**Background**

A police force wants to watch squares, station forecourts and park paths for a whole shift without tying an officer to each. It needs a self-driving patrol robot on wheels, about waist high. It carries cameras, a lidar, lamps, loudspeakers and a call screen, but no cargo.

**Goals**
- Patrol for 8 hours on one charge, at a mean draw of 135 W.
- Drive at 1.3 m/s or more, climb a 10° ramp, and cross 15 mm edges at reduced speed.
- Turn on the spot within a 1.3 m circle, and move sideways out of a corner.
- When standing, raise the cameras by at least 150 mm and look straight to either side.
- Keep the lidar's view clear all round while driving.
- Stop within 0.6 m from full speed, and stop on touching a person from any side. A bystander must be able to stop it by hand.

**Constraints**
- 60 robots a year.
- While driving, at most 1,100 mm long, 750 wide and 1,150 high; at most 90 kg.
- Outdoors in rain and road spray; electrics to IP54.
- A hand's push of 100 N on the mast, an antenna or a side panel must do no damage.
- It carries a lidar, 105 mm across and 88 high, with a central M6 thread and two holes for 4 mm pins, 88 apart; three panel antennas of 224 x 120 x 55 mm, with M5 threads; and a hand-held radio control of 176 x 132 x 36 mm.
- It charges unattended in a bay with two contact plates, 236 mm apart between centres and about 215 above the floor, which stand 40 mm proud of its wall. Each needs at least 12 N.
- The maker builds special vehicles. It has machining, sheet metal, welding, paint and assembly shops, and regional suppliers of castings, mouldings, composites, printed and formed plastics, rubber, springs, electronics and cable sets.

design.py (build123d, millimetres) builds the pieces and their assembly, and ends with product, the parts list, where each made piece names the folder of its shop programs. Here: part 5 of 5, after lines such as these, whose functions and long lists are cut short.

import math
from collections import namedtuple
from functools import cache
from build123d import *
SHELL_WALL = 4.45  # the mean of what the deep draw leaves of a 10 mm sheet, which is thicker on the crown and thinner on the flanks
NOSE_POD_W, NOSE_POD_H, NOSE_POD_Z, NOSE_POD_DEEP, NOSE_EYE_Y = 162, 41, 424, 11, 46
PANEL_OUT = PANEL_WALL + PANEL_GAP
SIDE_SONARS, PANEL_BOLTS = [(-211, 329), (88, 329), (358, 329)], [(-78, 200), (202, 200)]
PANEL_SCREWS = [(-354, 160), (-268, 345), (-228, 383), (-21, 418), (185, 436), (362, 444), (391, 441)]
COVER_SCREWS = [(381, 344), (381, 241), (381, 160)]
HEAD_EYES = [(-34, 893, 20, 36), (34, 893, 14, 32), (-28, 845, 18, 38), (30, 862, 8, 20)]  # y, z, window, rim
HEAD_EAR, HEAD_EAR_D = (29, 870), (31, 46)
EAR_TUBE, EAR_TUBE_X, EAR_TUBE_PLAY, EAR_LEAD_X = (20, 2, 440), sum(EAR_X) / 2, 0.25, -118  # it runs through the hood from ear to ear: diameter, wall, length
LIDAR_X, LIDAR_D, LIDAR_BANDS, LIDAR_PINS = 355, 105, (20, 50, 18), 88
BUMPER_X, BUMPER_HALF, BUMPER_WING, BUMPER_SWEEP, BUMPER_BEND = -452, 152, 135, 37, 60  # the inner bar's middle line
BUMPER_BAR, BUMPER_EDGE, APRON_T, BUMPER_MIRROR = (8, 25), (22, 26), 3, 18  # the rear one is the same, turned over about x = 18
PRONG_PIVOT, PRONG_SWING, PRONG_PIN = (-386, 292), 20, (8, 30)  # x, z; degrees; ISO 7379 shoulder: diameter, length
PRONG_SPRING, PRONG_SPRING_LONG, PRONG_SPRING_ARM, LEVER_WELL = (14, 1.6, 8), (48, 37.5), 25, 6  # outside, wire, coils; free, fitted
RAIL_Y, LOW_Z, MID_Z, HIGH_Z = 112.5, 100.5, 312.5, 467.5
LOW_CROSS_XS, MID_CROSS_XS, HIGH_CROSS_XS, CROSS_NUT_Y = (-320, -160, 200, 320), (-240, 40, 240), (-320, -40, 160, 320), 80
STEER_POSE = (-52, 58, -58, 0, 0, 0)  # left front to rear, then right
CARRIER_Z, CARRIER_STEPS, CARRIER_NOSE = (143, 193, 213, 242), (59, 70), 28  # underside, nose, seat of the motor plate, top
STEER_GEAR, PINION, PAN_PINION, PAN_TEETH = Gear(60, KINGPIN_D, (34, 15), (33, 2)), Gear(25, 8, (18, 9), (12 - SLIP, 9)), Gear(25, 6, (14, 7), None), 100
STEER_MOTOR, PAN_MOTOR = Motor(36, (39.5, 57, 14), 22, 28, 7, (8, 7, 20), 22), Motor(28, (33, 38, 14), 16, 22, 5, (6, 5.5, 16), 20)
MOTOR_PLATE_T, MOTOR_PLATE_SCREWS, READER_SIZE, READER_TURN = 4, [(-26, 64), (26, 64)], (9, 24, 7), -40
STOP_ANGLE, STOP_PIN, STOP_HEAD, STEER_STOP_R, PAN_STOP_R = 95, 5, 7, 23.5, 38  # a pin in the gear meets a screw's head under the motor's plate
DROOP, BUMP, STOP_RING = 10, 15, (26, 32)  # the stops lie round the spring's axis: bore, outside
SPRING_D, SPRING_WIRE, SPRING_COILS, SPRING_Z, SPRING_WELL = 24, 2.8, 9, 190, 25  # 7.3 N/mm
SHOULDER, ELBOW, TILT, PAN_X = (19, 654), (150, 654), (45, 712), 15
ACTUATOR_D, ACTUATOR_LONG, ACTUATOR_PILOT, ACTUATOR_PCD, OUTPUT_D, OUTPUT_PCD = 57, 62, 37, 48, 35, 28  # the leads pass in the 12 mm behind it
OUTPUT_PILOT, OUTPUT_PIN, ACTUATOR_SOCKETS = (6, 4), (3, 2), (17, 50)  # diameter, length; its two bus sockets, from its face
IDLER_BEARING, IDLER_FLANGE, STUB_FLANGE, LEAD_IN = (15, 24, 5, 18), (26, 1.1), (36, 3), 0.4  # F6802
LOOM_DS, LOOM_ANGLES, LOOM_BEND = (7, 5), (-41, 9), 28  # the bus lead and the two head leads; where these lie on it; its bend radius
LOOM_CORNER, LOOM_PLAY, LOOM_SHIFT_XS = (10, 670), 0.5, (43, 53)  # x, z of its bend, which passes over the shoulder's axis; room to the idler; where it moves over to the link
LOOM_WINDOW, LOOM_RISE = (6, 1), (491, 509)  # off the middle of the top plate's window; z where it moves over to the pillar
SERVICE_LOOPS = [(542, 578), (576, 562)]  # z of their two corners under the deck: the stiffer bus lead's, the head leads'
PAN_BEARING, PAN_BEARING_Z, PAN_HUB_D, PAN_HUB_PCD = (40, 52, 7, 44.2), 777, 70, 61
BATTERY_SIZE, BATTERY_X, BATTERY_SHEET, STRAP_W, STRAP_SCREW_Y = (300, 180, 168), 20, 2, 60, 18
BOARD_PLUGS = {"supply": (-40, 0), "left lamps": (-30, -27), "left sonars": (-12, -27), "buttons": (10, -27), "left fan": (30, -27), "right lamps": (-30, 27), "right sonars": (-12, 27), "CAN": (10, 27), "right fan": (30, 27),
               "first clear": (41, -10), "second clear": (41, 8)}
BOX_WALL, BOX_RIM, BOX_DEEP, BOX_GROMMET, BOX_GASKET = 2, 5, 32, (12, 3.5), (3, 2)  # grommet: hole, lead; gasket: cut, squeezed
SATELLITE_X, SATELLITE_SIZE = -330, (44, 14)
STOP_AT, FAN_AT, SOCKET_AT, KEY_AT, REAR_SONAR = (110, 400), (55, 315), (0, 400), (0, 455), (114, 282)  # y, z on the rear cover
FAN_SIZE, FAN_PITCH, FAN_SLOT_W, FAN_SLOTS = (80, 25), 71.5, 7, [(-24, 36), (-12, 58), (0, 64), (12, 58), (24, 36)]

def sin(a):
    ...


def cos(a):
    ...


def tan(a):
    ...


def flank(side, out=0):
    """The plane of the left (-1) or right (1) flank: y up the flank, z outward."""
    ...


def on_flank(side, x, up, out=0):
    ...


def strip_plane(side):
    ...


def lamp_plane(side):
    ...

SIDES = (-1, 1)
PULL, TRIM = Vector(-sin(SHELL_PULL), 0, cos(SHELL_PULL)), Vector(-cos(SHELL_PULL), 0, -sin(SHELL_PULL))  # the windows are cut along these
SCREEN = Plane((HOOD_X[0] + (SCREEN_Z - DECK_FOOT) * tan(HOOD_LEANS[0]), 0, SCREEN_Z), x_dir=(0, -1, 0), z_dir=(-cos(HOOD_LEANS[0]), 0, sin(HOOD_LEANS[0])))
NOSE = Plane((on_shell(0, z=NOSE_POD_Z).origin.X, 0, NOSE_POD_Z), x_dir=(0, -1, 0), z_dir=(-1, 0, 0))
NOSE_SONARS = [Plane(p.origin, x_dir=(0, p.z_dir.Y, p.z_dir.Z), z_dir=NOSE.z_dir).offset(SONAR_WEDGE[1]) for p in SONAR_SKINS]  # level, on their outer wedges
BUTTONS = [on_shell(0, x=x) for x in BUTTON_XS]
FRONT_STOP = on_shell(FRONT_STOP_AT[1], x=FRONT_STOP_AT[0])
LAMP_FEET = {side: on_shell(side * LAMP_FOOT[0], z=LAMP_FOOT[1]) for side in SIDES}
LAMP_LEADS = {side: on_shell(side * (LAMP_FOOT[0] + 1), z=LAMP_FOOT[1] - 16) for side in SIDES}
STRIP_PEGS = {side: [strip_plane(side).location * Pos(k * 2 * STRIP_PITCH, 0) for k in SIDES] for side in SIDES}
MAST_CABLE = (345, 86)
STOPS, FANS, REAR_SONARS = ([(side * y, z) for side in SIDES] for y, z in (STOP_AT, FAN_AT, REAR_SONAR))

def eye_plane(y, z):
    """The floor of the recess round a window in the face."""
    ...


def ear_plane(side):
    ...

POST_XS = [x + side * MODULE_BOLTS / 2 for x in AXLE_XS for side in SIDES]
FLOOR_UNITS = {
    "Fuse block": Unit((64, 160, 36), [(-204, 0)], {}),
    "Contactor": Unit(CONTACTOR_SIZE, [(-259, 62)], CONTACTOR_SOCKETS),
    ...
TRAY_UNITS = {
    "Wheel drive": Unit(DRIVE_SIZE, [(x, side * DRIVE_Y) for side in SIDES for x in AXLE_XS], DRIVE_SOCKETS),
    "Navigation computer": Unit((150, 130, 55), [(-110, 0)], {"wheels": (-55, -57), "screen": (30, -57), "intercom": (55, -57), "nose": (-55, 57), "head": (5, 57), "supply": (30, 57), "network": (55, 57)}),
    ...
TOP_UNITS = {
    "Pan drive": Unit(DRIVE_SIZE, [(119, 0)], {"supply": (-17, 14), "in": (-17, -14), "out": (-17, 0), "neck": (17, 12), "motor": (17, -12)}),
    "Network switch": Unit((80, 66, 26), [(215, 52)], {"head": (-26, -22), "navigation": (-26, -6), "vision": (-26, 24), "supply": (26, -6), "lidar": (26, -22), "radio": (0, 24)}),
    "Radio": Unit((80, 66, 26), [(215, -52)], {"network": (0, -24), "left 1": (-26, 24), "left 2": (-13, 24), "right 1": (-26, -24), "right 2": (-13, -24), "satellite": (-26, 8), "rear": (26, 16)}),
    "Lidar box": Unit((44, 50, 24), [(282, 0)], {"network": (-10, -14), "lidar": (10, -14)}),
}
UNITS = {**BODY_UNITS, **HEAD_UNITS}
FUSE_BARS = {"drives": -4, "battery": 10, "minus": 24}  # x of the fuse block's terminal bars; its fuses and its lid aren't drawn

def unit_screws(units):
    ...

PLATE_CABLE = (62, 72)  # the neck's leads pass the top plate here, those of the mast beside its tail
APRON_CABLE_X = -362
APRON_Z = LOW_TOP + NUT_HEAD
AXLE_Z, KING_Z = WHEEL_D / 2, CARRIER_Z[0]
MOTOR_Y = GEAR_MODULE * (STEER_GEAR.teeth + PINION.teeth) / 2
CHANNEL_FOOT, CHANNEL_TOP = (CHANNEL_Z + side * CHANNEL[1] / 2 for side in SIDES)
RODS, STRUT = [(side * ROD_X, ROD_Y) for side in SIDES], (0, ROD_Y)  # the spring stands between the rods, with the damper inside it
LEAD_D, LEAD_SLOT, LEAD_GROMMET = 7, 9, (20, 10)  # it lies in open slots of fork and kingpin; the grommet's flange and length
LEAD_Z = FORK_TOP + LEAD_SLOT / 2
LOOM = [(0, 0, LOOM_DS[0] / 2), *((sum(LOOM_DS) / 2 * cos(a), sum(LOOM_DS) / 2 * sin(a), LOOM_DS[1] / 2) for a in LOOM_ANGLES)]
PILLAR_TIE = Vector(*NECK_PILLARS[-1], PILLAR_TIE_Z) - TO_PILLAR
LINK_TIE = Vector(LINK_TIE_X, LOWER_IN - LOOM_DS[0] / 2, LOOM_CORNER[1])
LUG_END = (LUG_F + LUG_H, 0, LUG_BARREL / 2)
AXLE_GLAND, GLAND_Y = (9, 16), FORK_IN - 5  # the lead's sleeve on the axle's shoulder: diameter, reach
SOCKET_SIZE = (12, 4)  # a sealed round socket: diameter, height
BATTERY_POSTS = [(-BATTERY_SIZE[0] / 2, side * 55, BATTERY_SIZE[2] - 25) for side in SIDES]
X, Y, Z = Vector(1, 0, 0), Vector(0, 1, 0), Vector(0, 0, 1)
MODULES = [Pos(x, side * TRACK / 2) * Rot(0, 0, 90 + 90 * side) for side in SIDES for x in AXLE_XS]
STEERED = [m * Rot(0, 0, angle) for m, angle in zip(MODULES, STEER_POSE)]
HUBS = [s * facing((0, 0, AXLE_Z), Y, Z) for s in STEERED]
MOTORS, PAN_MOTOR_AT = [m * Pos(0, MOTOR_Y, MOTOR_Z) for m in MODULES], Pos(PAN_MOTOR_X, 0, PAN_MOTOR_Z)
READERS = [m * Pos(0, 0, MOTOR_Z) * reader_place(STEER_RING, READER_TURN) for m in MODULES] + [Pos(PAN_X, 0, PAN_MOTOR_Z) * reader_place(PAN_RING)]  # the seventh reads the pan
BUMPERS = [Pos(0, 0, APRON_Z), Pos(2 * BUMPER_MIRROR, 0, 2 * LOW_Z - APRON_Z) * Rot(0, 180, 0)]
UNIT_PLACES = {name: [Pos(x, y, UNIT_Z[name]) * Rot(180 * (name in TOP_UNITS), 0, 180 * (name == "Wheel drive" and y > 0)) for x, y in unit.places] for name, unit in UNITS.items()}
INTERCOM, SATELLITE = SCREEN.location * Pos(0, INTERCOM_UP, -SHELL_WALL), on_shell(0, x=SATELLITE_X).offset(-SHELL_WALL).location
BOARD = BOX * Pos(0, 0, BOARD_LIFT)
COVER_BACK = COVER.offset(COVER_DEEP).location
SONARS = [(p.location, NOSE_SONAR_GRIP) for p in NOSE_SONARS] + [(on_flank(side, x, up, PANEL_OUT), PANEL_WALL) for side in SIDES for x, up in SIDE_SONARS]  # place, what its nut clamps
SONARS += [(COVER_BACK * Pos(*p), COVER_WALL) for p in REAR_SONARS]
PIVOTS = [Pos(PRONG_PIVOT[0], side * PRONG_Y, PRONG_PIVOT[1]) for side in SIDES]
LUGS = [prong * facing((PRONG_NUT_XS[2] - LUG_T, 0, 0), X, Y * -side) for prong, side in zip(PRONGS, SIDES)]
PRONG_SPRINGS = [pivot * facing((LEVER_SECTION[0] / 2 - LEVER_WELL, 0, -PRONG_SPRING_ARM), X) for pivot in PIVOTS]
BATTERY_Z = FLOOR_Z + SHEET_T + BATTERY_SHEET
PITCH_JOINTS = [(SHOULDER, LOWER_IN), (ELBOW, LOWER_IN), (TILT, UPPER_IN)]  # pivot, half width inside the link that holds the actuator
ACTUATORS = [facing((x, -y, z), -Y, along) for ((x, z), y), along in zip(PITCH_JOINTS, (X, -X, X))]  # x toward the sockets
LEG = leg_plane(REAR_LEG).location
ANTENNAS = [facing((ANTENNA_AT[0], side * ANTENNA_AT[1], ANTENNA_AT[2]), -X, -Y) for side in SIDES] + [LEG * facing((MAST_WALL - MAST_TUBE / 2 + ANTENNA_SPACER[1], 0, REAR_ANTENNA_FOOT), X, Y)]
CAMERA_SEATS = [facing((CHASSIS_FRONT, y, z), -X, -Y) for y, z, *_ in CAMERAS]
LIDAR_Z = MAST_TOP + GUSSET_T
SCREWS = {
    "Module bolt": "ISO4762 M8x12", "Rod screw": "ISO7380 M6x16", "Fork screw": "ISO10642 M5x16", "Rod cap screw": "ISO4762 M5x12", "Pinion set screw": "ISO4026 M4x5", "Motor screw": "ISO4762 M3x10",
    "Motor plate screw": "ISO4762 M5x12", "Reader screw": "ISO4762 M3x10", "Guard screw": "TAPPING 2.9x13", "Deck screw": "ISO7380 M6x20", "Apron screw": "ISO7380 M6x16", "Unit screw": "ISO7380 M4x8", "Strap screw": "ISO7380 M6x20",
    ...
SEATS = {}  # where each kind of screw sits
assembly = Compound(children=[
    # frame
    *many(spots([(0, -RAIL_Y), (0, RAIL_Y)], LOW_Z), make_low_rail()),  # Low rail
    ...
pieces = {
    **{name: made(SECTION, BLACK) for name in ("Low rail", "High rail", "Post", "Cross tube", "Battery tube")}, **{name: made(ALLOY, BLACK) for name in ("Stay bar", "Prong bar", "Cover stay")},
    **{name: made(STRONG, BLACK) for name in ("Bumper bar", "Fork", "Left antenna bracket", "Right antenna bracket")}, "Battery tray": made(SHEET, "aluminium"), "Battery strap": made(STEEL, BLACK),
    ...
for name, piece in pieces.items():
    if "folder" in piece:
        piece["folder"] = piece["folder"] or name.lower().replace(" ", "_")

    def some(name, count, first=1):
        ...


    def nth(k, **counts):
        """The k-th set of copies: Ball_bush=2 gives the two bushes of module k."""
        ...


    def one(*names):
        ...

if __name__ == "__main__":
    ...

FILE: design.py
    def pair(name):
        return one(f"Left {name}", f"Right {name}")

    def xyz(v):
        return [round(c, 4) + 0 for c in v]

    def at(place, *point):
        return (place * Pos(*point)).position

    def way(place, *direction):
        return at(place, *direction) - place.position

    SIX = range(1, 7)
    held = lambda k: nth(k, Neck_actuator=1, Actuator_screw=4, Idler_bearing_outer=1)
    driven = lambda k: nth(k, Neck_actuator_output=1, Output_screw=4, Idler_bearing_inner=1, Stub_axle=1, Stub_screw=4)
    reader = lambda k: nth(k, Encoder_reader=1, Reader_screw=2)
    SPRINGS = [copy for side in (1, 2) for copy in nth(side, Suspension_spring=2, Rear_suspension_spring=1)]
    bodies = {"frame": some("Low rail", 2)}
    for k in SIX:
        bodies[f"carrier {k}"] = nth(k, Carrier=1, Guide_bush=4, Guide_spacer=2, Rod_wiper=4, Pinion_bush=1, Damper_body=1, Kingpin_bearing_outer=2, Motor_plate=1, Motor_plate_screw=2,
                                     Stop_screw=2, Gear_guard=1, Guard_screw=2, Gear_motor=1, Motor_screw=4, Encoder_cover=1, Encoder_cover_screw=2) + reader(k)
        bodies[f"fork {k}"] = nth(k, Kingpin=1, Lead_grommet=1, Kingpin_bearing_inner=2, Bearing_spacer=1, Kingpin_key=1, Steering_gear=1, Steering_stop_pin=1, Steering_encoder_ring=1, Kingpin_nut=1,
                                  Kingpin_seal=1, Fork=1, Fork_screw=4, Hub_motor_axle=1, Axle_nut=1)
        bodies[f"wheel {k}"] = nth(k, Hub_motor_drum=1, Tyre=1)
        bodies[f"pinion {k}"] = nth(k, Gear_motor_shaft=1, Pinion=1, Pinion_set_screw=1)
    bodies["lower neck"] = pair("lower link") + some("Lower web", 2) + nth(2, Link_screw=8) + held(1) + held(2) + one("Link cable tie")
    bodies["upper neck"] = pair("upper link") + some("Upper web", 2) + nth(3, Link_screw=8) + driven(2) + held(3)
    bodies["tilt bracket"] = (pair("tilt plate") + one("Tilt front", "Tilt top", "Pivot cover", "Pan spindle", "Pan gear", "Pan encoder ring") + driven(3)
                              + nth(1, Tilt_plate_screw=8, Pivot_cover_screw=4, Spindle_screw=4, Pan_bearing_inner=2, Pan_gear_screw=4, Pan_stop_pin=2, Ring_set_screw=1))
    bodies["head"] = (one("Pan hub", "Head chassis", "Pan plate", "Head shell", "Head tail", "Head floor", "Collar", "Microphone", "Head grommet", *(f"{name} {part}" for name in ("Day", "Wide", "Thermal") for part in ("camera", "window")))
                      + nth(1, Pan_bearing_outer=2, Pan_hub_screw=4, Pan_post=2, Pan_post_screw=4, Camera_screw=6, Head_screw=6, Head_switch=1, Audio_module=1, Head_unit_screw=4, Speaker=2, Pan_retainer=1, Retainer_screw=4, Pan_motor=1, Pan_motor_screw=4)
                      + ["Stop screw-13"] + reader(7))
    for k in (1, 2):
        bodies[f"prong {k}"] = nth(k, Prong=1, Prong_sleeve=1, Prong_nut=3, Prong_lug=1, Lug_sleeve=1, Prong_lever=1, Lever_spacer=1)
    bodies["pan pinion"] = one("Pan motor shaft", "Pan pinion") + ["Pinion set screw-7"]

    def joint(name, on, moves, point, axis, kind="hinge", **more):
        return {"name": name, "type": kind, "on": on, "moves": moves, "at": xyz(point), "axis": xyz(axis), **more}

    def drive(name, k, fixed, moving, rated, peak, speed, brake):
        """Ratings at the joint; for steering, neck and pan they are the controller's limits, under what motor and gears can give."""
        return {"joint": name, "by": [f"{fixed}-{k}", f"{moving}-{k}"], "rated": rated, "peak": peak, "speed": speed, "brake": brake}

    joints, stops, couples, springs, drives = [], [], [], [], []
    for k, module, hub, motor, angle in zip(SIX, MODULES, HUBS, MOTORS, STEER_POSE):
        # Each slide floats on its spring and damper, and the floor's push sets it; nothing locks it
        joints += [joint(f"suspension {k}", "frame", f"carrier {k}", at(module, *RODS[0], (KING_Z + CARRIER_Z[3]) / 2), Z, "slide", range=[-DROOP, BUMP], holds_by="load"),
                   joint(f"steer {k}", f"carrier {k}", f"fork {k}", at(module, 0, 0, (KING_Z + CARRIER_Z[1]) / 2), Z, range=[-STOP_ANGLE - angle, STOP_ANGLE - angle]),
                   joint(f"wheel {k}", f"fork {k}", f"wheel {k}", hub.position, way(hub, 0, 0, 1)),
                   joint(f"pinion {k}", f"carrier {k}", f"pinion {k}", motor.position, Z)]
        stops += [{"joint": f"suspension {k}", "at": -DROOP, "between": nth(k, Carrier=1, Droop_stop=1)}, {"joint": f"suspension {k}", "at": BUMP, "between": nth(k, Carrier=1, Bump_stop=1)}]
        stops += [{"joint": f"steer {k}", "at": side * STOP_ANGLE - angle, "between": [f"Steering stop pin-{k}", copy]} for side, copy in zip(SIDES, nth(k, Stop_screw=2))]
        couples.append({"follows": f"pinion {k}", "drive": f"steer {k}", "ratio": -STEER_GEAR.teeth / PINION.teeth, "between": nth(k, Pinion=1, Steering_gear=1)})
        springs.append({"copy": SPRINGS[k - 1], "from": [f"carrier {k}", xyz(at(module, *STRUT, SPRING_Z))], "to": ["frame", xyz(at(module, *STRUT, CHANNEL_TOP))]})
        drives += [drive(f"steer {k}", k, "Gear motor", "Gear motor shaft", 5, 10, 90, False), drive(f"wheel {k}", k, "Hub motor axle", "Hub motor drum", 2.5, 7, 1440, True)]
    # The head has all its tilt only with the neck raised. The controller moves the three axes together, clear of hood and mast; each range is listed alone
    RAISED = {"shoulder": 70, "elbow": -110}
    NECK = [("shoulder", "frame", "lower neck", {"range": [0, 90]}), ("elbow", "lower neck", "upper neck", {"range": [-135, 0]}), ("tilt", "upper neck", "tilt bracket", {"range": [-45, 70], "after": RAISED})]
    for k, ((name, on, moves, span), ((x, z), _)) in enumerate(zip(NECK, PITCH_JOINTS), 1):
        joints.append(joint(name, on, moves, (x, 0, z), -Y, **span))
        drives.append(drive(name, k, "Neck actuator", "Neck actuator output", 7.8, 20, 30, True))

    joints += [joint("pan", "tilt bracket", "head", (PAN_X, 0, PAN_BEARING_Z + PAN_BEARING[2]), Z, range=[-STOP_ANGLE, STOP_ANGLE]), joint("pan pinion", "head", "pan pinion", PAN_MOTOR_AT.position, Z)]
    stops += [{"joint": "pan", "at": side * STOP_ANGLE, "between": ["Stop screw-13", copy]} for side, copy in zip(SIDES, some("Pan stop pin", 2))]
    couples.append({"follows": "pan pinion", "drive": "pan", "ratio": PAN_TEETH / PAN_PINION.teeth, "between": one("Pan pinion", "Pan gear")})
    drives.append(drive("pan", 1, "Pan motor", "Pan motor shaft", 2, 4, 60, False))
    for k, (pivot, spring) in enumerate(zip(PIVOTS, PRONG_SPRINGS), 1):
        joints.append(joint(f"prong {k}", "frame", f"prong {k}", pivot.position, -Y, range=[0, PRONG_SWING]))
        stops += [{"joint": f"prong {k}", "at": angle, "between": nth(k, Prong_lever=1, Prong_clevis=1)} for angle in (0, PRONG_SWING)]
        springs.append({"copy": f"Prong spring-{k}", "from": [f"prong {k}", xyz(spring.position)], "to": ["frame", xyz(at(spring, 0, 0, PRONG_SPRING_LONG[1]))]})

    # ------------------------------------------------------------ what holds
    joins = []

    def join(how, copies, *others):
        joins.extend([copy, other, how] for copy in copies for other in others)

    post = lambda side, x: f"Post-{POST_XS.index(x) + (7 if side > 0 else 1)}"
    LOW_TUBES, MID_TUBES, HIGH_TUBES = ["Cross tube-1", *some("Battery tube", 2), "Cross tube-2"], some("Cross tube", 3, 3), some("Cross tube", 4, 6)
    shell_bushes, cover_bushes = (lambda k: nth(k, Screw_bush=len(PANEL_SCREWS))), (lambda k: nth(k, Cover_bush=len(COVER_SCREWS)))
    for k, side in enumerate(SIDES, 1):
        join("weld", nth(k, Post=6), f"Low rail-{k}", f"High rail-{k}")
        join("weld", LOW_TUBES, f"Low rail-{k}")
        join("weld", HIGH_TUBES, f"High rail-{k}")
        join("weld", one("Prong bar"), post(side, POST_XS[0]))
        join("weld", nth(k, Cover_stay=1), post(side, POST_XS[-1]))
        for copy, x in zip(MID_TUBES, MID_CROSS_XS):
            join("weld", [copy], post(side, x))
        for copy, n in zip(nth(k, Stay_bar=2), (1, 3)):
            join("weld", [copy], post(side, POST_XS[n]), post(side, POST_XS[n + 1]))
        join("crimp", some("Rivet nut", 8, 21)[k - 1::2], f"Low rail-{k}")
        join("press", nth(k, Rail_plug=2), f"Low rail-{k}")
        join("weld", [f"Bumper bar-{k}"], one("Front apron", "Rear apron")[k - 1])
        join("glue", [f"Safety edge-{k}"], f"Bumper bar-{k}")
        join("glue", nth(k, Prong_sleeve=1), f"Prong-{k}")
        join("glue", nth(k, Lever_spacer=1), f"Prong lever-{k}")
        join("press", shell_bushes(k), "Top shell-1")
        join("glue", nth(k, Long_bush=1), "Top shell-1")
        join("press", cover_bushes(k), "Rear cover-1")
        join("glue", nth(k, Brow_seal=1), pair("panel")[k - 1])
        join("crimp", some("Rivet nut", 2, 27 + 2 * k), f"Battery tube-{k}")
        join("glue", [f"Corner lamp-{k}"], pair("lamp housing")[k - 1])
        join("weld", [f"Front gusset-{k}"], f"Front leg-{k}", "Mast top-1")
    for k, tube in enumerate(LOW_TUBES + MID_TUBES + HIGH_TUBES[1:], 1):
        join("crimp", nth(k, Rivet_nut=2), tube)  # all rivet nuts are upset in their holes by a pulling tool
    for k in SIX:
        join("press", nth(k, Rod_wiper=4, Pinion_bush=1, Kingpin_bearing_outer=2), f"Carrier-{k}")
        join("press", nth(k, Kingpin_bearing_inner=2, Kingpin_seal=1), f"Kingpin-{k}")
        join("glue", nth(k, Lead_grommet=1), f"Kingpin-{k}")
        join("press", nth(k, Steering_stop_pin=1), f"Steering gear-{k}")
        join("glue", nth(k, Bump_stop=1, Droop_stop=1), f"Module channel-{k}")
    for k in (1, 2, 3):
        join("glue", [f"Antenna-{k}"], f"Antenna back-{k}")  # one unit, screwed and sealed by its maker
    join("press", one("Socket cap"), "Charge socket-1")
    join("press", some("Terminal bar", 3), "Fuse block-1")  # by the block's maker
    join("glue", one("Battery pad"), "Battery strap-1")
    join("glue", one("Board gasket"), "Board box-1")
    join("glue", one("Screen", "Nose pod", "Intercom", "Satellite antenna", "Ear tube") + some("Lamp strip", 2) + some("Nose washer", 3) + some("Sonar wedge", 4), "Top shell-1")
    join("glue", one("Nose camera"), "Nose pod-1")
    join("weld", some("Front leg", 2) + one("Rear leg"), "Mast base-1", "Mast brace-1", "Mast top-1")
    join("weld", one("Rear gusset"), "Rear leg-1", "Mast top-1")
    join("press", some("Lidar pin", 2), "Mast top-1")
    join("glue", one("Remote pad"), "Mast base-1")
    join("rests", one("Remote control"), "Remote pad-1")
    for k, link in enumerate(("lower", "lower", "upper"), 1):
        join("press", nth(k, Idler_bearing_outer=1), f"Right {link} link-1")
        join("glue", nth(k, Idler_bearing_inner=1), f"Stub axle-{k}")
    join("glue", one("Loom guide"), "Neck foot-1")  # epoxy
    join("tie", one("Pillar cable tie"), "Neck pillar-4")
    join("tie", one("Link cable tie"), "Right lower link-1")
    join("press", some("Pan stop pin", 2), "Pan gear-1")
    join("glue", one("Collar"), "Head floor-1")
    join("glue", one("Head tail", "Day window", "Wide window", "Thermal window", "Microphone") + some("Speaker", 2), "Head shell-1")

    # ------------------------------------------------------------ cables
    def lead(d, *route, finish="black rubber"):
        """Runs from corner to corner with round bends. After a body's name the cable passes onto that body; a number is the next bend's radius."""
        body, bend, corners, through = "frame", None, [], []
        for item in route:
            if isinstance(item, str):
                body = item
            elif isinstance(item, (int, float)):
                bend = item
            else:
                corners, bend = corners + [(Vector(item), body, bend or 4.5 * d)], None
        runs = [b[0] - a[0] for a, b in zip(corners, corners[1:])]
        cuts = [0, *(r * tan(a.get_angle(b) / 2) for (_, _, r), a, b in zip(corners[1:], runs, runs[1:])), 0]
        fits = [min(1, run.length / (a + b or 1)) for run, a, b in zip(runs, cuts, cuts[1:])]
        cuts = [cut * min(fits[max(k - 1, 0):k + 1]) for k, cut in enumerate(cuts)]
        for k, run in enumerate(runs):
            (start, body, _), along = corners[k], run.normalized()
            marks = (cuts[k], run.length - cuts[k + 1]) if run.length - cuts[k] - cuts[k + 1] > 2 else (cuts[k] if k < len(runs) - 1 else run.length,)
            through += [[body, xyz(start + along * mark), xyz(along)] for mark in marks]
        return {"d": d, "finish": finish, "through": through}

    def socket(name, which, k=0):
        return at(UNIT_PLACES[name][k], *UNITS[name].sockets[which], UNITS[name].size[2] + SOCKET_SIZE[1])

    def bar(name, y):
        """A terminal on one of the fuse block's bars."""
        return at(UNIT_PLACES["Fuse block"][0], FUSE_BARS[name], y, UNITS["Fuse block"].size[2])

    def plug(name):
        return at(BOARD, *BOARD_PLUGS[name], 1.6)

    def rise(point, z, *past):
        """From a terminal straight up or down to z, and on at that height past points x, y."""
        return [point, (point.X, point.Y, z), *((x, y, z) for x, y in past)]

    def link(d, start, end, z, *past, finish="black rubber", body="frame"):
        return lead(d, body, *rise(start, z, *past), *to(rise(end, z)), finish=finish)

    def back(place, deep, run, dx=0):
        """From the back of a fitting into the body."""
        place = place.location if isinstance(place, Plane) else place
        return [at(place, dx, 0, -deep), at(place, dx, 0, -deep - run)]

    def to(end):
        return end[::-1]

    LANE = ACTUATOR_LONG / 2  # y midway between the lower actuators' backs and the right link

    def loom_corners(loop):
        """The loom's way: through the top plate to the pillar's tie, round the service loop under the deck, up the guide, over the shoulder's axis and on to the link's tie."""
        window, (x, z), lane = Vector(PLATE_CABLE) + Vector(LOOM_WINDOW), LOOM_CORNER, LINK_TIE.Y - IDLER_FLANGE[1] - LOOM_PLAY
        return [window, window + Z * LOOM_RISE[0], *(Vector(PILLAR_TIE.X, PILLAR_TIE.Y, up) for up in (LOOM_RISE[1], loop[0])), Vector(x, lane, loop[1]),
                Vector(x, lane, z), Vector(LOOM_SHIFT_XS[0], lane, z), Vector(LOOM_SHIFT_XS[1], LINK_TIE.Y, z), LINK_TIE]

    def up_neck(start, z, k, past):
        """The loom's k-th lead, from a socket to so far past the link's tie. It keeps its place in the loom through every bend."""
        corners = loom_corners(SERVICE_LOOPS[k > 0])
        point = corners[0] + Vector(LOOM[k][:2])
        route = rise(start, z, (point.X, point.Y))
        for before, corner, after in zip(corners, corners[1:], corners[2:]):
            come, go = (corner - before).normalized(), (after - corner).normalized()
            point += come * (corner - point).dot(come + go) / come.dot(come + go)
            inward = (go - come * go.dot(come)).normalized()
            route += ["lower neck" if corner.Z > SHOULDER[1] else "frame", LOOM_BEND - (point - corner).dot(inward), point]
        return [*route, (LINK_TIE.X + past, point.Y, point.Z)]

    def round_elbow(r):
        """A loop beside the elbow's actuator, which opens with the joint."""
        low, high = ((ELBOW[0] - 14 + r * cos(a) / cos(40), LANE, ELBOW[1] + 2 + r * sin(a) / cos(40)) for a in (-60, 20))
        return [r, low, "upper neck", r, high]

    def head_loom(k):
        """Past the elbow and tilt actuators and up the spindle; two lie side by side."""
        return [*round_elbow(18 + k), (80, LANE, 708 + k), "tilt bracket", (PAN_X + k, LANE - 3, TILT[1] + k), (PAN_X + k, LANE - 5, 744), (PAN_X + k, 0, 750), (PAN_X + k, 0, 790), "head"]

    def bus(k, which, run):
        """Straight out from a socket of the k-th neck actuator."""
        return [at(ACTUATORS[k], ACTUATOR_D / 2 + SOCKET_SIZE[1] + out, 0, -ACTUATOR_SOCKETS[which]) for out in (0, run)]

    RED, BLUE, YELLOW, GREY = "red rubber", "blue rubber", "yellow rubber", "light grey rubber"
    BATTERY_END, BATTERY_TOP = BATTERY_X + BATTERY_POSTS[0][0] - 8, BATTERY_Z + BATTERY_POSTS[0][2]
    STOP_BACKS = [COVER_BACK * Pos(*p) for p in STOPS] + [FRONT_STOP.location]
    EDGE_X, EDGE_Z = BUMPER_X - 10, APRON_Z + APRON_T - (BUMPER_BAR[1] + BUMPER_EDGE[1]) / 2
    SAFETY, NAVIGATION, SWITCH, THIN, RISER_X = "Safety controller", "Navigation computer", "Network switch", BOX_GROMMET[1], -217
    PAN_SOCKET = at(PAN_MOTOR_AT, 0, 0, sum(PAN_MOTOR.long) + SOCKET_SIZE[1])
    SCREEN_PLUGS, DRIVE_CHAIN = SCREEN.location * Pos(0, -40), ((0, 1), (1, 2), (2, 5), (5, 4), (4, 3))
    # Rails. The 10 mm leads and those of the prongs have one core; every other lead holds its own return, to the fuse block's minus bus.
    #   battery, 25.6 V, 125 A fuse: 25 mm2 leads, plus to terminal bar 2 and minus to bar 3; the key switch turns it on. All peaks together: 81 + 13 + 7 = 101 A
    #   charging: rear socket, 15 A way; in its bay, left prong (plus, through the dock diode, so it is dead away from the bay), 20 A way, and right prong (minus), 4 mm2
    #   drives, 24 V, bar 1, behind two contactors in series; the first closes, the precharge relay bridges the second through its resistor, then the second closes and the relay opens
    #     a 20 A way and a 2 x 2.5 mm2 lead for each wheel drive (13.5 A peak), and the same for pan drive and neck (13 A peak)
    #   computers, 12 V 10 A, from a 7.5 A way: the converter feeds navigation computer, vision computer, screen and network switch, 90 W in all
    #     the switch feeds by PoE+ the radio (6 W), the lidar box (9 W) and the head switch (13 W)
    #   lamps, fans and sonars, 24 V 3 A way: chassis board, which makes its own 3.3 V
    #   wheel brakes, 24 V 3 A way on bar 2, apart from the drives' bus, so that the motors can't feed them: through both channels of the brake relay in series, 1.3 A in all
    #   safety controller, 24 V 2 A way; it reads the mirror contacts of both contactors and of the brake relay before each start
    #     any of the three stop buttons (two channels, in series) drops both contactors and both relays; the brake relay cuts the brake coils and each drive's two safe-torque-off inputs. The front push button on the bonnet resets it
    #     each safety edge has an input of its own: it stops the wheels and then allows only travel away from it; it resets itself once free. Travel toward it drops the contactors
    #     the board has two "clear" lines, each from a processor of its own that reads all sonars and reads the other line back; they pulse only while nothing is found within 1 m in the way
    #     more than 0.2 m/s is allowed only ahead, and only while both lines pulse; backward, sideways, or with a line that is steady, open or shorted, it trips the stop
    #     from 1.5 m/s the robot stops in 0.45 m, with the sonars' delay; from 0.2 m/s in 14 mm, within the edge's 22 and the prongs' 30
    # Drivers and inputs
    #   hub motor 1 to 6 (12 A peak), its Hall sensors, encoder and brake: brushless channel and brake output of wheel drive 1 to 6, 7 mm lead (3 x 1.5 + 10 x 0.14 mm2) through the kingpin
    #   brake supply and safe torque off: brake relay, 4 mm lead (4 x 0.5 mm2) from drive to drive
    #   steering motor 1 to 6 (held to 1.5 A, for its gears) and its encoder: brushed channel of the same drive, 4 mm lead; kingpin encoder: its absolute input, 3 mm lead
    #   first CAN bus: navigation computer, the six wheel drives, safety controller; a drive that drops out stops all six. Second: navigation computer, pan drive and neck, chassis board
    #   shoulder, elbow and tilt actuators (4 A peak), brakes and encoders: their own drivers, on a 7 mm bus lead (2 x 1.5 mm2 and CAN) from the pan drive's 15 A outlet
    #   pan motor (1 A peak) and pan encoder: pan drive, 5 mm lead up the neck and the spindle
    #   head switch: network switch, 5 mm lead beside it; each camera and the audio module: a port of the head switch; speakers and microphone: audio module
    #   lidar: lidar box, 5 mm lead down the mast; screen, intercom and nose camera: navigation computer; three panel antennas and the satellite antenna: radio, 3 mm coaxial leads, two to each front panel
    #   ten sonars (two ahead, three a side, two behind), two fans, the rear push button on the bonnet (call): chassis board; it has one output for both corner lamps, and one for each lamp strip
    #   the board's sockets, one kind for each kind of lead: supply JST XA 3, "clear" lines XA 2; fans XH 2, lamps XH 3, sonars XH 4; button PH 2, CAN PH 3. A lead's contacts go into their housing behind the box's grommet
    # The leads are tied to the frame, and those to covers part at plugs; plugs, the edging of the plates' windows and all ties but the shoulder's two aren't drawn
    cables = [
        # supply
        lead(10, (BATTERY_END, -55, BATTERY_TOP), *to(rise(bar("battery", -55), BATTERY_TOP)), finish=RED),
        lead(10, (BATTERY_END, 55, BATTERY_TOP), *to(rise(bar("minus", 55), BATTERY_TOP))),
        lead(3, *back(COVER_BACK * Pos(*KEY_AT), 45, 40), (372, -50, BATTERY_TOP), (BATTERY_X + BATTERY_SIZE[0] / 2, -50, BATTERY_TOP)),
        link(10, bar("battery", 69), socket("Contactor", "front"), 250, finish=RED),
        link(10, socket("Contactor", "rear"), socket("Precharge contactor", "rear"), 220, finish=RED),
        link(10, socket("Precharge contactor", "front"), bar("drives", 7), 250, finish=RED),
        link(4, bar("battery", -30), socket(SAFETY, "supply"), 240, finish=RED),
        link(THIN, bar("battery", 0), plug("supply"), 425, finish=RED),
        lead(6, *back(COVER_BACK * Pos(*SOCKET_AT), 18, 60), *to(rise(bar("battery", -9), 400, (300, -9))), finish=RED),
        lead(4.5, "prong 1", *(at(LUGS[0], LUG_END[0] + out, *LUG_END[1:]) for out in (0, 22)), "frame", *to(rise(socket("Dock diode", "in"), 250, (-350, -70))), finish=RED),
        lead(4.5, "prong 2", *(at(LUGS[1], LUG_END[0] + out, *LUG_END[1:]) for out in (0, 22)), "frame", *to(rise(bar("minus", 72), 250, (-215, 84), (-290, 84), (-350, 70)))),
        link(4.5, socket("Dock diode", "out"), bar("battery", -70), 185, finish=RED),
        link(5, bar("battery", 24), socket("Converter", "in"), 398, finish=RED),
        link(5, socket("Converter", "navigation"), socket(NAVIGATION, "supply"), 407, (190, 30), (-40, 30), finish=RED),
        link(5, socket("Converter", "vision"), socket("Vision computer", "supply"), 408, finish=RED),
        link(5, socket("Converter", "switch"), socket(SWITCH, "supply"), 425, finish=RED),
        lead(4, *rise(socket("Converter", "screen"), 402, (-90, -26)), *to(back(SCREEN_PLUGS, SHELL_WALL + 16, 40, 26)), finish=RED),
        # drives: supply and CAN
        *(link(7, bar("drives", side * y), socket("Wheel drive", "supply", first + k), 411, *[(200, side * y)] * (k == 2), finish=RED) for side, first in zip(SIDES, (0, 3)) for k, y in enumerate((62, 53, 37))),
        link(7, bar("drives", -18), socket("Pan drive", "supply"), 411, finish=RED),
        link(4, socket(NAVIGATION, "wheels"), socket("Wheel drive", "in"), 422, finish=BLUE),
        *(link(4, socket("Wheel drive", "out", a), socket("Wheel drive", "in", b), 390, finish=BLUE) for a, b in DRIVE_CHAIN),
        lead(4, *rise(socket("Wheel drive", "out", 3), 390, (-326, 30)), (-326, 30, 262), *to(rise(socket(SAFETY, "CAN"), 235)), finish=BLUE),
        link(4, socket(NAVIGATION, "head"), socket("Pan drive", "in"), 418, (-40, 14), finish=BLUE),
        link(THIN, socket("Pan drive", "out"), plug("CAN"), 430, finish=BLUE),
        # neck and head: high-flex leads, tied with the neck folded; between the two ties each slides by itself
        lead(LOOM_DS[0], *up_neck(socket("Pan drive", "neck"), 416, 0, 18), *to(bus(1, 1, 18))),
        lead(7, "lower neck", bus(1, 0, 0)[0], bus(0, 0, 0)[0]),
        lead(7, "lower neck", *bus(0, 1, 14), (96, LANE - 10, 641), (118, LANE - 6, 631), *round_elbow(26.5), (128, LANE - 1, 692), *to(bus(2, 1, 16))),
        lead(LOOM_DS[1], *up_neck(socket("Pan drive", "motor"), 425, 1, 8), (122, LANE, 641), *head_loom(-2.5), (PAN_X - 2.5, 0, 938), *to(rise(PAN_SOCKET + X * 3, 938))),
        lead(LOOM_DS[1], *up_neck(socket(SWITCH, "head"), 430, 2, 8), (106, LANE, 638), *head_loom(2.5), *to(rise(socket("Head switch", "up"), 880, (80, 22), (PAN_X + 2.5, 0)))),
        link(3, at(READERS[6], 0, 0, READER_SIZE[2]), PAN_SOCKET - X * 3, 927, body="head"),
        *(lead(3.5, "head", *back(seat, 0, 25), *to(rise(socket("Head switch", name), z, (70, y))))
          for seat, name, y, z in zip(CAMERA_SEATS, ("day", "wide", "thermal"), (-32, 32, -22), (888, 888, 878))),
        link(3.5, socket("Head switch", "audio"), socket("Audio module", "network"), 878, body="head"),
        lead(2, "head", *back(eye_plane(*HEAD_EYES[3][:2]), 3, 50), *to(rise(socket("Audio module", "microphone"), 872, (135, 42), (20, 30)))),
        *(lead(2, "head", *back(ear_plane(side), 11, 9), *to(rise(socket("Audio module", name), HEAD_EAR[1], (135, side * 47)))) for side, name in zip(SIDES, ("left", "right"))),
        # network
        link(5, socket(NAVIGATION, "network"), socket(SWITCH, "navigation"), 428, finish=BLUE),
        link(5, socket("Vision computer", "network"), socket(SWITCH, "vision"), 418, finish=BLUE),
        link(5, socket(SWITCH, "radio"), socket("Radio", "network"), 430, finish=BLUE),
        link(5, socket(SWITCH, "lidar"), socket("Lidar box", "network"), 430, finish=BLUE),
        lead(5, *back(SCREEN_PLUGS, SHELL_WALL + 16, 40, 57), *to(rise(socket(NAVIGATION, "screen"), 500))),
        lead(3, *back(INTERCOM, 5, 50), (-70, -40, 500), (-70, -57, 440), *to(rise(socket(NAVIGATION, "intercom"), 415))),
        lead(4, *back(NOSE, NOSE_POD_DEEP + 26, 20), *to(rise(socket(NAVIGATION, "nose"), NOSE_POD_Z))),
        lead(5, (LIDAR_X + LIDAR_D / 2 + 8, 0, LIDAR_Z + 10), (440, 0, LIDAR_Z + 10), (440, 14, 900), (412, 20, 850), (420, 22, 650), (MAST_CABLE[0] - 3, MAST_CABLE[1], 610),
             *to(rise(socket("Lidar box", "lidar"), 430, (MAST_CABLE[0] - 3, MAST_CABLE[1])))),
        lead(3, at(ANTENNAS[2], 35, 0, 20), at(ANTENNAS[2], 35, -16, 20), (420, 80, 568), (MAST_CABLE[0] + 4, MAST_CABLE[1], 575), *to(rise(socket("Radio", "rear"), 436, (340, -40), (MAST_CABLE[0] + 4, MAST_CABLE[1])))),
        lead(3, *(at(SATELLITE, 0, -SATELLITE_SIZE[0] / 2 - out, -9) for out in (0, 25)), *to(rise(socket("Radio", "satellite"), 436, (-230, -62)))),
        # stop circuit
        link(4, socket(SAFETY, "first coil"), socket("Contactor", "coil"), 232, finish=YELLOW),
        link(4, socket(SAFETY, "second coil"), socket("Precharge contactor", "coil"), 262, finish=YELLOW),
        lead(3, (EDGE_X, 0, EDGE_Z), (EDGE_X, 0, EDGE_Z - 13), (APRON_CABLE_X, 0, EDGE_Z - 5), *to(rise(socket(SAFETY, "front edge"), 232, (APRON_CABLE_X, 0)))),
        lead(3, *(at(BUMPERS[1], EDGE_X, -88, z - APRON_Z) for z in (EDGE_Z, EDGE_Z - 13)), (440, -88, 100), (390, -88, 104), (338, -RAIL_Y, 124), (338, -RAIL_Y, 388), (338, -30, 388), (310, -30, 395), (RISER_X, -30, 395), *to(rise(socket(SAFETY, "rear edge"), 280, (RISER_X, -30)))),
        lead(4, *back(STOP_BACKS[1] * Pos(0, 6), 47, 24), *to(back(STOP_BACKS[0] * Pos(0, 6), 47, 24, 4)), finish=YELLOW),
        lead(4, *back(STOP_BACKS[0], 47, 45, -5), (330, -22, 395), (-240, -14, 395), *to(back(STOP_BACKS[2] * Pos(0, -5), 47, 20)), finish=YELLOW),
        lead(4, *back(STOP_BACKS[2] * Pos(0, 5), 47, 20), (-278, 14, 440), (-326, 5, 410), (-326, 5, 262), *to(rise(socket(SAFETY, "stops"), 245)), finish=YELLOW),
        *(lead(THIN, *rise(plug(name), 430, (RISER_X, y)), *to(rise(socket(SAFETY, name), 280, (RISER_X, y))), finish=YELLOW) for name, y in (("first clear", -4), ("second clear", 5))),
        lead(4, *rise(socket("Brake relay", "coil"), 392, (-275, -22), (RISER_X, -22)), *to(rise(socket(SAFETY, "brakes"), 288, (RISER_X, -22))), finish=YELLOW),
        link(4, bar("battery", 12), socket("Brake relay", "in"), 402, (-255, 12), finish=RED),
        link(4, socket("Brake relay", "out"), socket("Wheel drive", "stop in"), 385, (-318, -77), finish=YELLOW),
        *(link(4, socket("Wheel drive", "stop out", a), socket("Wheel drive", "stop in", b), 385, *[(322, -77), (322, 77)] * (a == 2), finish=YELLOW) for a, b in DRIVE_CHAIN),
        lead(4, *rise(socket("Precharge relay", "coil"), 385, (-255, 30), (RISER_X, 30)), *to(rise(socket(SAFETY, "precharge"), 280, (RISER_X, 30))), finish=YELLOW),
        lead(3, *rise(socket("Precharge relay", "in"), 392, (RISER_X, 22)), (RISER_X, 22, 200), socket("Precharge contactor", "rear"), finish=RED),
        link(3, socket("Precharge relay", "out"), bar("drives", 18), 385, finish=RED),
        # bonnet buttons
        lead(3, *back(BUTTONS[0], 24, 60), (-326, -30, 410), (-326, -30, 262), *to(rise(socket(SAFETY, "reset"), 235)), finish=YELLOW),
        lead(THIN, *rise(plug("buttons"), 433, (-20, -16)), *to(back(BUTTONS[1], 24, 70))),
    ]
    for side, name in zip(SIDES, ("left", "right")):
        front, middle, rear = (on_flank(side, x, up, PANEL_OUT) * Rot(0, 0, 90 + 90 * side) for x, up in SIDE_SONARS)
        chain = lambda sonar, dx: [*back(sonar, 18, 24, dx), at(sonar, dx, 0, -42) + Z * 62]
        lamp, hole, antenna = lamp_plane(side), LAMP_LEADS[side], ANTENNAS[side > 0]
        cables += [
            lead(THIN, *rise(plug(f"{name} lamps"), 433, (62, side * 150)), *to(back(STRIP_PEGS[side][1], 9, 35))),
            lead(2.5, *back(STRIP_PEGS[side][0], 9, 25), *to(back(hole, -12, 40)), lamp.origin - lamp.z_dir * 24 - Z * 10, lamp.origin - lamp.z_dir * 13 - Z * 10),
            lead(THIN, *rise(plug(f"{name} sonars"), 403, (88, side * 168)), *to(chain(middle, 0)[:2])),
            lead(3, *chain(middle, 5), *to(chain(rear, -4))),
            lead(3, *back(rear, 18, 24, 4), *to(back(SONARS[8 + (side > 0)][0], 18, 30))),
            lead(3, *chain(middle, -5), *to(chain(front, 4))),
            lead(3, *chain(front, -4), (-370, side * 145, 390), (-402, side * 90, 335), *to(back(NOSE_SONARS[side > 0], 18, 11))),
            lead(THIN, *rise(plug(f"{name} fan"), 422, (2, side * 131), (382, side * 131)), (382, side * 131, 378), (385, side * FAN_AT[0], 378), *(at(COVER_BACK, side * FAN_AT[0], up, -16) for up in (378, FAN_AT[1] + FAN_SIZE[0] / 2))),
            *(lead(3, at(antenna, side * across, 0, 15), at(antenna, side * across, -22, 15), (-145, side * (262 - across), 501), (EAR_LEAD_X + dx, side * 215, 572), (EAR_LEAD_X + dx, side * 100, 572),
                   *to(rise(socket("Radio", f"{name} {k}"), 438, (162 + dx, side * (92 + dx)), (-80, side * (92 + dx)))), finish=GREY) for k, across, dx in ((1, 0, -1.6), (2, -36, 1.6))),
        ]
    for k, module, steered, reader_at in zip(SIX, MODULES, STEERED, READERS):
        drive_end = lambda which, z: ["frame", *to(rise(socket("Wheel drive", which, k - 1), z))]
        bend = 3 * LEAD_D
        cables += [
            lead(LEAD_D, f"fork {k}", at(steered, 0, GLAND_Y, AXLE_Z + AXLE_GLAND[1]), bend, at(steered, 0, GLAND_Y, LEAD_Z - 14), bend, at(steered, 0, -2, LEAD_Z), at(steered, 0, -2, 165), at(steered, 0, 0, 190),
                 f"carrier {k}", at(module, 0, 0, 258), at(module, -28, 34, 290), "frame", at(module, -28, 34, 405), *drive_end("motor", 405)),
            lead(4, f"carrier {k}", at(MOTORS[k - 1], 0, 0, sum(STEER_MOTOR.long) + SOCKET_SIZE[1]), "frame", 45, at(module, 0, MOTOR_Y, 405), *drive_end("steering", 405)),
            lead(3, f"carrier {k}", *(at(reader_at, 0, READER_SIZE[1] / 2 + out, 2) for out in (0, 18)), at(module, 26, 34, 280), "frame", 45, at(module, 26, 34, 405), *drive_end("encoder", 405)),
        ]

    # ------------------------------------------------------------ order of assembly
    def put(copies, side=None, travel=30):
        return [{"put": copies, **({} if side is None else {"from": xyz(side), "travel": travel})}]

    def steer(copies, *moves):
        return [{"put": copies, "path": [xyz(move) for move in moves]}]

    def tie(name):
        return [{"put": one(name), "in_place": "tied"}]

    def group(name, *steps):
        return [{"group": name, "steps": sum(steps, [])}]

    def fasten(name, count=None, k=1, further=1):
        """Drives the k-th set of these screws, or all of them, each along its own axis."""
        ways, count = {}, count or len(SEATS[name])
        for copy, place in zip(some(name, count, (k - 1) * count + 1), SEATS[name][(k - 1) * count:]):
            ways.setdefault(tuple(xyz(way(place, 0, 0, 1))), []).append(copy)
        return [step for side, copies in ways.items() for step in put(copies, side, float(SCREWS[name].split("x")[1]) + further)]

    def sided(left, right, travel=30):
        return put(left, -Y, travel) + put(right, Y, travel)

    def bearing(name, k, side, travel):
        return put([f"{name} outer-{k}", f"{name} inner-{k}"], side, travel)

    def motor_unit(k):
        return group(f"motor {k}", put(nth(k, Motor_plate=1)), fasten("Stop screw", 2, k), put(nth(k, Gear_motor=1, Gear_motor_shaft=1), Z), fasten("Motor screw", 4, k), put(nth(k, Pinion=1), -Z), fasten("Pinion set screw", 1, k))

    def wheel_module(k):
        """The wheel's plug goes straight up through fork and kingpin, and the slit grommet closes round its lead last. The cap goes on with the carrier on its droop stops, against 2 to 5 mm of the spring."""
        inboard, axle = way(MODULES[k - 1], 0, 1, 0), way(STEERED[k - 1], 0, 1, 0)
        return motor_unit(k) + group(
            f"carrier {k}", put(nth(k, Carrier=1)), put(nth(2 * k - 1, Rod_wiper=2), -Z, 6), put(nth(2 * k - 1, Guide_bush=2), Z, 100), put(nth(k, Guide_spacer=2), Z, 70), put(nth(2 * k, Guide_bush=2), Z, 40),
            put(nth(2 * k, Rod_wiper=2) + nth(k, Pinion_bush=1), Z, 10),
            bearing("Kingpin bearing", 2 * k - 1, -Z, 15), put(nth(k, Bearing_spacer=1), Z, 40), bearing("Kingpin bearing", 2 * k, Z, 15), put(nth(k, Kingpin=1), -Z, 105), put(nth(k, Kingpin_key=1), way(STEERED[k - 1], 1, 0, 0), 5),
            put(nth(k, Gear_guard=1), Z, 55), group(f"gear {k}", put(nth(k, Steering_gear=1)), put(nth(k, Steering_stop_pin=1), Z, 10)), put([f"@gear {k}"], Z, 55),
            put([f"@motor {k}"], Z, 55), fasten("Motor plate screw", 2, k), fasten("Guard screw", 2, k), put(nth(k, Steering_encoder_ring=1), Z), put(nth(k, Kingpin_nut=1), Z, 20), put(nth(k, Encoder_reader=1), Z), fasten("Reader screw", 2, k),
            put(nth(k, Encoder_cover=1), Z), fasten("Encoder cover screw", 2, k), put(nth(k, Kingpin_seal=1), Z, 10),
            put(nth(k, Fork=1), -Z, 10), fasten("Fork screw", 4, k), steer(nth(k, Hub_motor_axle=1, Hub_motor_drum=1, Tyre=1), axle * -1, Z * -80), put(nth(k, Axle_nut=1), axle, 30), put(nth(k, Lead_grommet=1), Z, 12),
        ) + group(
            f"module {k}", put(nth(k, Module_channel=1)), put(nth(k, Bump_stop=1, Droop_stop=1), -inboard, 40), put([f"@carrier {k}"], -inboard, 50), put(nth(k, Damper_body=1, Damper_rod=1), Z, 100), put([SPRINGS[k - 1]], Z, 100),
            group(f"rods {k}", put(nth(k, Rod_cap=1)), put(nth(k, Guide_rod=2), -Z, 10), fasten("Rod screw", 2, k)), put([f"@rods {k}"], Z, 165), fasten("Rod cap screw", 2, k), put(nth(k, Damper_nut=1), Z, 10),
        ) + put([f"@module {k}"], -inboard, 20) + fasten("Module bolt", 4, k, 40)

    def boxes(table):
        """Sets a table's bought boxes against their plate and screws them to it."""
        side = -Z if table is TOP_UNITS else Z
        first = sum(2 * len(UNITS[name].places) for name in list(UNITS)[:list(UNITS).index(next(iter(table)))]) + 1
        return put([copy for name, unit in table.items() for copy in some(name, len(unit.places))] + some("Terminal bar", 3) * (table is FLOOR_UNITS), side, 10) + put(some("Unit screw", len(unit_screws(table)), first), side, 9)

    def prong(k):
        front, back, last = ([copy] for copy in nth(k, Prong_nut=3))
        return group(f"prong {k}", put(nth(k, Prong=1)), put(nth(k, Prong_sleeve=1), -X, 10), put(front, X, 46), group(f"lever {k}", put(nth(k, Prong_lever=1)), put(nth(k, Lever_spacer=1), X, 20)), put([f"@lever {k}"], X, 40),
                     put(back, X, 25), put(nth(k, Prong_lug=1, Lug_sleeve=1), X, 20), put(last, X, 15)) + (
            put(nth(k, Prong_clevis=1), -X, 10) + fasten("Clevis screw", 2, k) + put(nth(k, Prong_spring=1), -X, 50) + put([f"@prong {k}"], -X, 40) + put(nth(k, Prong_pin=1), -Y, 45) + put(nth(k, Prong_pin_nut=1), Y, 12))

    def pitch_joint(k):
        return fasten("Output screw", 4, k) + put(nth(k, Stub_axle=1), Y, 15) + fasten("Stub screw", 4, k)

    normal = lambda side: flank(side).z_dir
    frame_steps = [
        put(one("Low rail")), put(LOW_TUBES, Y), put(["Low rail-2"], Y), put(some("Post", 12), Z), put(MID_TUBES, X), put(some("High rail", 2), Z), put(HIGH_TUBES, Z),
        put(one("Prong bar"), -X), put(some("Cover stay", 2), X), sided(nth(1, Stay_bar=2), nth(2, Stay_bar=2)), put(some("Rivet nut", 24) + some("Rivet nut", 4, 29), Z, 15), put(some("Rivet nut", 4, 25), -Z, 15),
        *(put(some("Rail plug", 4)[k::2], X * end, 15) for k, end in enumerate(SIDES)),
        *(put(nth(k, Panel_stay=2), normal(side), 10) for k, side in enumerate(SIDES, 1)), fasten("Stay screw", further=20), *map(wheel_module, SIX),
        group("belly", put(one("Belly plate")), put(one("Splash guard"), Z, 8), boxes(FLOOR_UNITS)), steer(["@belly"], Z * 3, X * 720), *(fasten("Deck screw", 2, k, 30) for k in (1, 2, 3, 4)),
        group("battery", put(one("Battery tray")), put(one("Battery"), Z, 50), group("strap", put(one("Battery strap")), put(one("Battery pad"), -Z, 180)), put(["@strap"], Z, 180)), steer(["@battery"], Z * 4.5, X * 560), fasten("Strap screw"),
        group("tray", put(one("Electronics tray")), boxes(TRAY_UNITS)), steer(["@tray"], Z * 3, X * 700), put(some("Deck screw", 6, 9), Z, 21),
        group("top", put(one("Top plate")), put(some("Neck pillar", 4) + some("Mast pillar", 4), Z, 10), fasten("Pillar screw"), boxes(TOP_UNITS), put(some("Board standoff", 4), -Z, 8), put(one("Chassis board"), -Z, 10), fasten("Board screw"),
              group("box", put(one("Board box")), put(one("Board gasket"), Z, 5), put(some("Box grommet", len(BOARD_PLUGS)), -Z, 6)), put(["@box"], -Z, 25), fasten("Box screw")),
        put(["@top"], Z, 45), put(some("Deck screw", 6, 15), Z, 21), put(some("Pillar pad", 8), Z, 20), tie("Pillar cable tie"),
        group("front bumper", put(one("Front apron")), put(["Bumper bar-1"], -X), put(["Safety edge-1"], -X), put(one("Apron grommet"), Z, 8), put(one("Nose angle"), Z, 10), fasten("Angle screw")), steer(["@front bumper"], Z * 12, X * -120), fasten("Apron screw", 4, 1),
        prong(1), prong(2),
    ]
    skin_steps = [
        group("shell", put(one("Top shell")), put(some("Shell grommet", 2), Z, 10), put(some("Nose washer", 3), X, 5), *(put(shell_bushes(k), -normal(side), 10) + put(nth(k, Long_bush=1), normal(side), 15) for k, side in enumerate(SIDES, 1)),
              put(one("Screen", "Intercom"), -SCREEN.z_dir, 20), put(one("Satellite antenna"), -Z, 10), group("nose pod", put(one("Nose pod")), put(one("Nose camera"), X, 10)), put(["@nose pod"], -TRIM, 30),
              put(some("Sonar wedge", 4)[::2], -X, 8), put(some("Sonar wedge", 4)[1::2], X, 8), put(some("Sonar", 2), -X, 20), put(some("Sonar nut", 2), X, 16),
              *(put([f"Push button-{k}"], plane.z_dir, 26) + put([f"Push button nut-{k}"], -plane.z_dir, 22) for k, plane in enumerate(BUTTONS, 1)),
              put(["Stop button-3"], FRONT_STOP.z_dir, 50), put(["Stop button nut-3"], -FRONT_STOP.z_dir, 45),
              *(put([pair("lamp housing")[k - 1]], LAMP_FEET[side].z_dir, 10) + put([f"Corner lamp-{k}"], lamp_plane(side).z_dir, 10) + put([f"Lamp strip-{k}"], strip_plane(side).z_dir, 12) for k, side in enumerate(SIDES, 1)),
              fasten("Lamp screw"), put(one("Ear tube"), Y, 370), sided(*([copy] for copy in pair("ear")), 90), fasten("Ear screw"), put(pair("antenna bracket"), Z, 10), fasten("Bracket screw")),
        steer(["@shell"], Z * 15, X * -75, Z * 520), fasten("Nose screw"),
        group("rear cover", put(one("Rear cover")), put(some("Stop button", 2), X, 50), put(some("Stop button nut", 2), -X, 45), put(one("Charge socket"), X, 20), put(one("Charge socket nut"), -X, 18),
              put(one("Socket cap"), X, 8), put(one("Key switch"), X, 50), put(one("Key switch nut"), -X, 45), put(some("Fan", 2), -X, 10), put(some("Fan louvre", 2), X, 10), fasten("Fan screw"),
              *(steer(some("Fan nut", 8)[k::2], X * -8, Z * 12 * side) for k, side in enumerate(SIDES)),
              *(put(cover_bushes(k), -normal(side), 10) for k, side in enumerate(SIDES, 1)), put(some("Sonar", 2, 9), X, 20), put(some("Sonar nut", 2, 9), -X, 16)),
        put(["@rear cover"], X, 100), fasten("Cover bolt"),
        group("rear bumper", put(one("Rear apron")), put(["Bumper bar-2"], X), put(["Safety edge-2"], X)), steer(["@rear bumper"], Z * -2, X * 120), fasten("Apron screw", 4, 2),
        *(group(f"panel {k}", put([pair("panel")[k - 1]]), put(nth(k, Brow_seal=1), -normal(side), 5), put(some("Sonar", 3, 3 * k), normal(side), 20), put(some("Sonar nut", 3, 3 * k), -normal(side), 16)) + put([f"@panel {k}"], normal(side), 90) for k, side in enumerate(SIDES, 1)), fasten("Panel bolt"), fasten("Panel screw"),
        *(put(nth(k, Antenna=1, Antenna_back=1), -X, 10) for k in (1, 2)), fasten("Antenna screw"),
    ]
    mast_steps = [
        group("mast", put(one("Mast base")), put(some("Front leg", 2), Z, 10), put(one("Mast brace"), -Z, 40), put(one("Rear leg"), X, 10), put(one("Mast top"), Z, 10), put(some("Front gusset", 2), -X, 25), put(one("Rear gusset"), -X, 10),
              put(some("Lidar pin", 2), Z, 8), put(one("Lidar", "Lidar window"), Z, 10), fasten("Lidar screw"), fasten("Rear antenna screw"), put(some("Antenna spacer", 2), way(LEG, 1, 0, 0), 45),
              put(nth(3, Antenna=1, Antenna_back=1), way(LEG, 1, 0, 0), 10)),
        put(["@mast"], Z, 20), fasten("Base screw", 4, 1), put(one("Remote pad"), Z, 10), steer(one("Remote control"), Z * 44, X * -190),
    ]
    neck_steps = [
        group("neck base", put(one("Neck base")), put(one("Neck foot"), Z, 10), fasten("Foot screw"), put(one("Loom guide"), Z, 12)), put(["@neck base"], Z, 10), fasten("Base screw", 4, 2),
        group("lower neck", put(one("Left lower link")), *(put(nth(k, Neck_actuator=1, Neck_actuator_output=1), Y, 10) + fasten("Actuator screw", 4, k) for k in (1, 2)), put(some("Lower web", 2), Y, 10),
              group("lower idlers", put(one("Right lower link")), bearing("Idler bearing", 1, -Y, 8), bearing("Idler bearing", 2, -Y, 8)), put(["@lower idlers"], Y, 10), fasten("Link screw", 8, 2)),
        group("neck", put(["@lower neck"]),
              group("left upper", put(one("Left upper link")), put(nth(3, Neck_actuator=1, Neck_actuator_output=1), Y, 10), fasten("Actuator screw", 4, 3), put(some("Upper web", 2), Y, 10)), put(["@left upper"], -Y, 95),
              group("upper idler", put(one("Right upper link")), bearing("Idler bearing", 3, -Y, 8)), put(["@upper idler"], Y, 10), fasten("Link screw", 8, 3), pitch_joint(2),
              sided(*([copy] for copy in pair("cheek")), 10), pitch_joint(1), put(one("Base front"), -X, 15), put(some("Link screw", 2, 3), -Y, 13), put(some("Link screw", 2, 7), Y, 13),
              sided(*([copy] for copy in pair("tilt plate")), 10), pitch_joint(3), put(one("Tilt front"), -X, 15), put(one("Pivot cover"), -Y, 5), fasten("Pivot cover screw")),
        put(["@neck"], Z, 20), put(some("Link screw", 2, 1), -Y, 13), put(some("Link screw", 2, 5), Y, 13), tie("Link cable tie"),
        group("pan hub", put(one("Pan hub")), bearing("Pan bearing", 2, -Z, 16), bearing("Pan bearing", 1, -Z, 9), put(one("Pan retainer"), -Z, 5), fasten("Retainer screw"),
              put(one("Head chassis"), Z, 10), put(one("Head grommet"), X, 8), fasten("Pan hub screw"), put(some("Pan post", 2), Z, 10), fasten("Pan post screw", 2, 1),
              put(one("Day camera", "Wide camera", "Thermal camera"), -X, 10), fasten("Camera screw"), group("floor", put(one("Head floor")), put(one("Collar"), -Z, 10)), put(["@floor"], -Z, 25),
              put(one("Audio module", "Head switch"), Z, 20), fasten("Head unit screw")),
        group("head", put(one("Tilt top")), put(one("Pan spindle"), Z, 10), fasten("Spindle screw"), put(["@pan hub"], Z, 30), group("pan gear", put(one("Pan gear")), put(some("Pan stop pin", 2), Z, 10)),
              put(["@pan gear"], Z, 20), fasten("Pan gear screw"), put(one("Pan encoder ring"), Z, 16), fasten("Ring set screw"),
              group("pan motor", put(one("Pan plate")), fasten("Stop screw", 1, 13), put(one("Pan motor", "Pan motor shaft"), Z), fasten("Pan motor screw"), put(one("Pan pinion"), -Z), fasten("Pinion set screw", 1, 7),
                    put(["Encoder reader-7"], Z), fasten("Reader screw", 2, 7)),
              put(["@pan motor"], Z, 35), fasten("Pan post screw", 2, 2)),
        put(["@head"], Z, 20), fasten("Tilt plate screw"),
        group("head shell", put(one("Head shell")), put(one("Head tail"), Vector(cos(6), 0, -sin(6)), 15), put(one("Day window", "Wide window", "Thermal window", "Microphone"), -X, 12), put(["Speaker-1"], Y, 8), put(["Speaker-2"], -Y, 8)),
        steer(["@head shell"], X * -6, Vector(-0.3, 0, 1) * 160), *(fasten("Head screw", 1, k, 40) for k in SIX),
    ]
    order = sum(frame_steps + skin_steps + mast_steps + neck_steps, [])

    straight = {f"steer {k}": -angle for k, angle in zip(SIX, STEER_POSE)}
    product = {
        "name": "Outdoor police patrol robot", "yearly": 60, "pieces": pieces, "bodies": bodies, "joins": joins, "joints": joints, "stops": stops, "couples": couples, "springs": springs, "drives": drives,
        # The head carries only its own cameras; half a kilogram is allowed for a heavier one
        "tools": [{"on": "Day camera-1", "at": xyz(eye_plane(*HEAD_EYES[0][:2]).origin), "payload_kg": 0.5}],
        "rolls": {"along": [-1, 0, 0], "wheels": [[f"wheel {k}", f"Tyre-{k}"] for k in SIX]},
        "cables": cables, "order": order,
        # The raised head hides 30 degrees of the lidar's view ahead, so the robot drives with its neck folded, and raises it to look round when it stands.
        "show": [{"move": straight, "seconds": 1}, {"light": True, "move": {"roll": 500}, "seconds": 1}, {"move": {**RAISED, "tilt": 40}, "seconds": 2}, {"move": {"pan": 60, "tilt": 50}, "seconds": 1},
                 {"move": {"pan": -60}, "seconds": 1}, {"move": {"pan": 0, "tilt": 40, **{name: angle + 45 for name, angle in straight.items()}}, "seconds": 1}],
        # The IP number is the electrics': the bought units in the body are sealed, and the board has a gasketed box. The vented skin, open below, only sheds rain.
        "spec": {"size": [992, 670, 1037], "grams": 70000, "volts": 25.6, "watts": 135, "run_hours": 8, "ip": 54},
    }
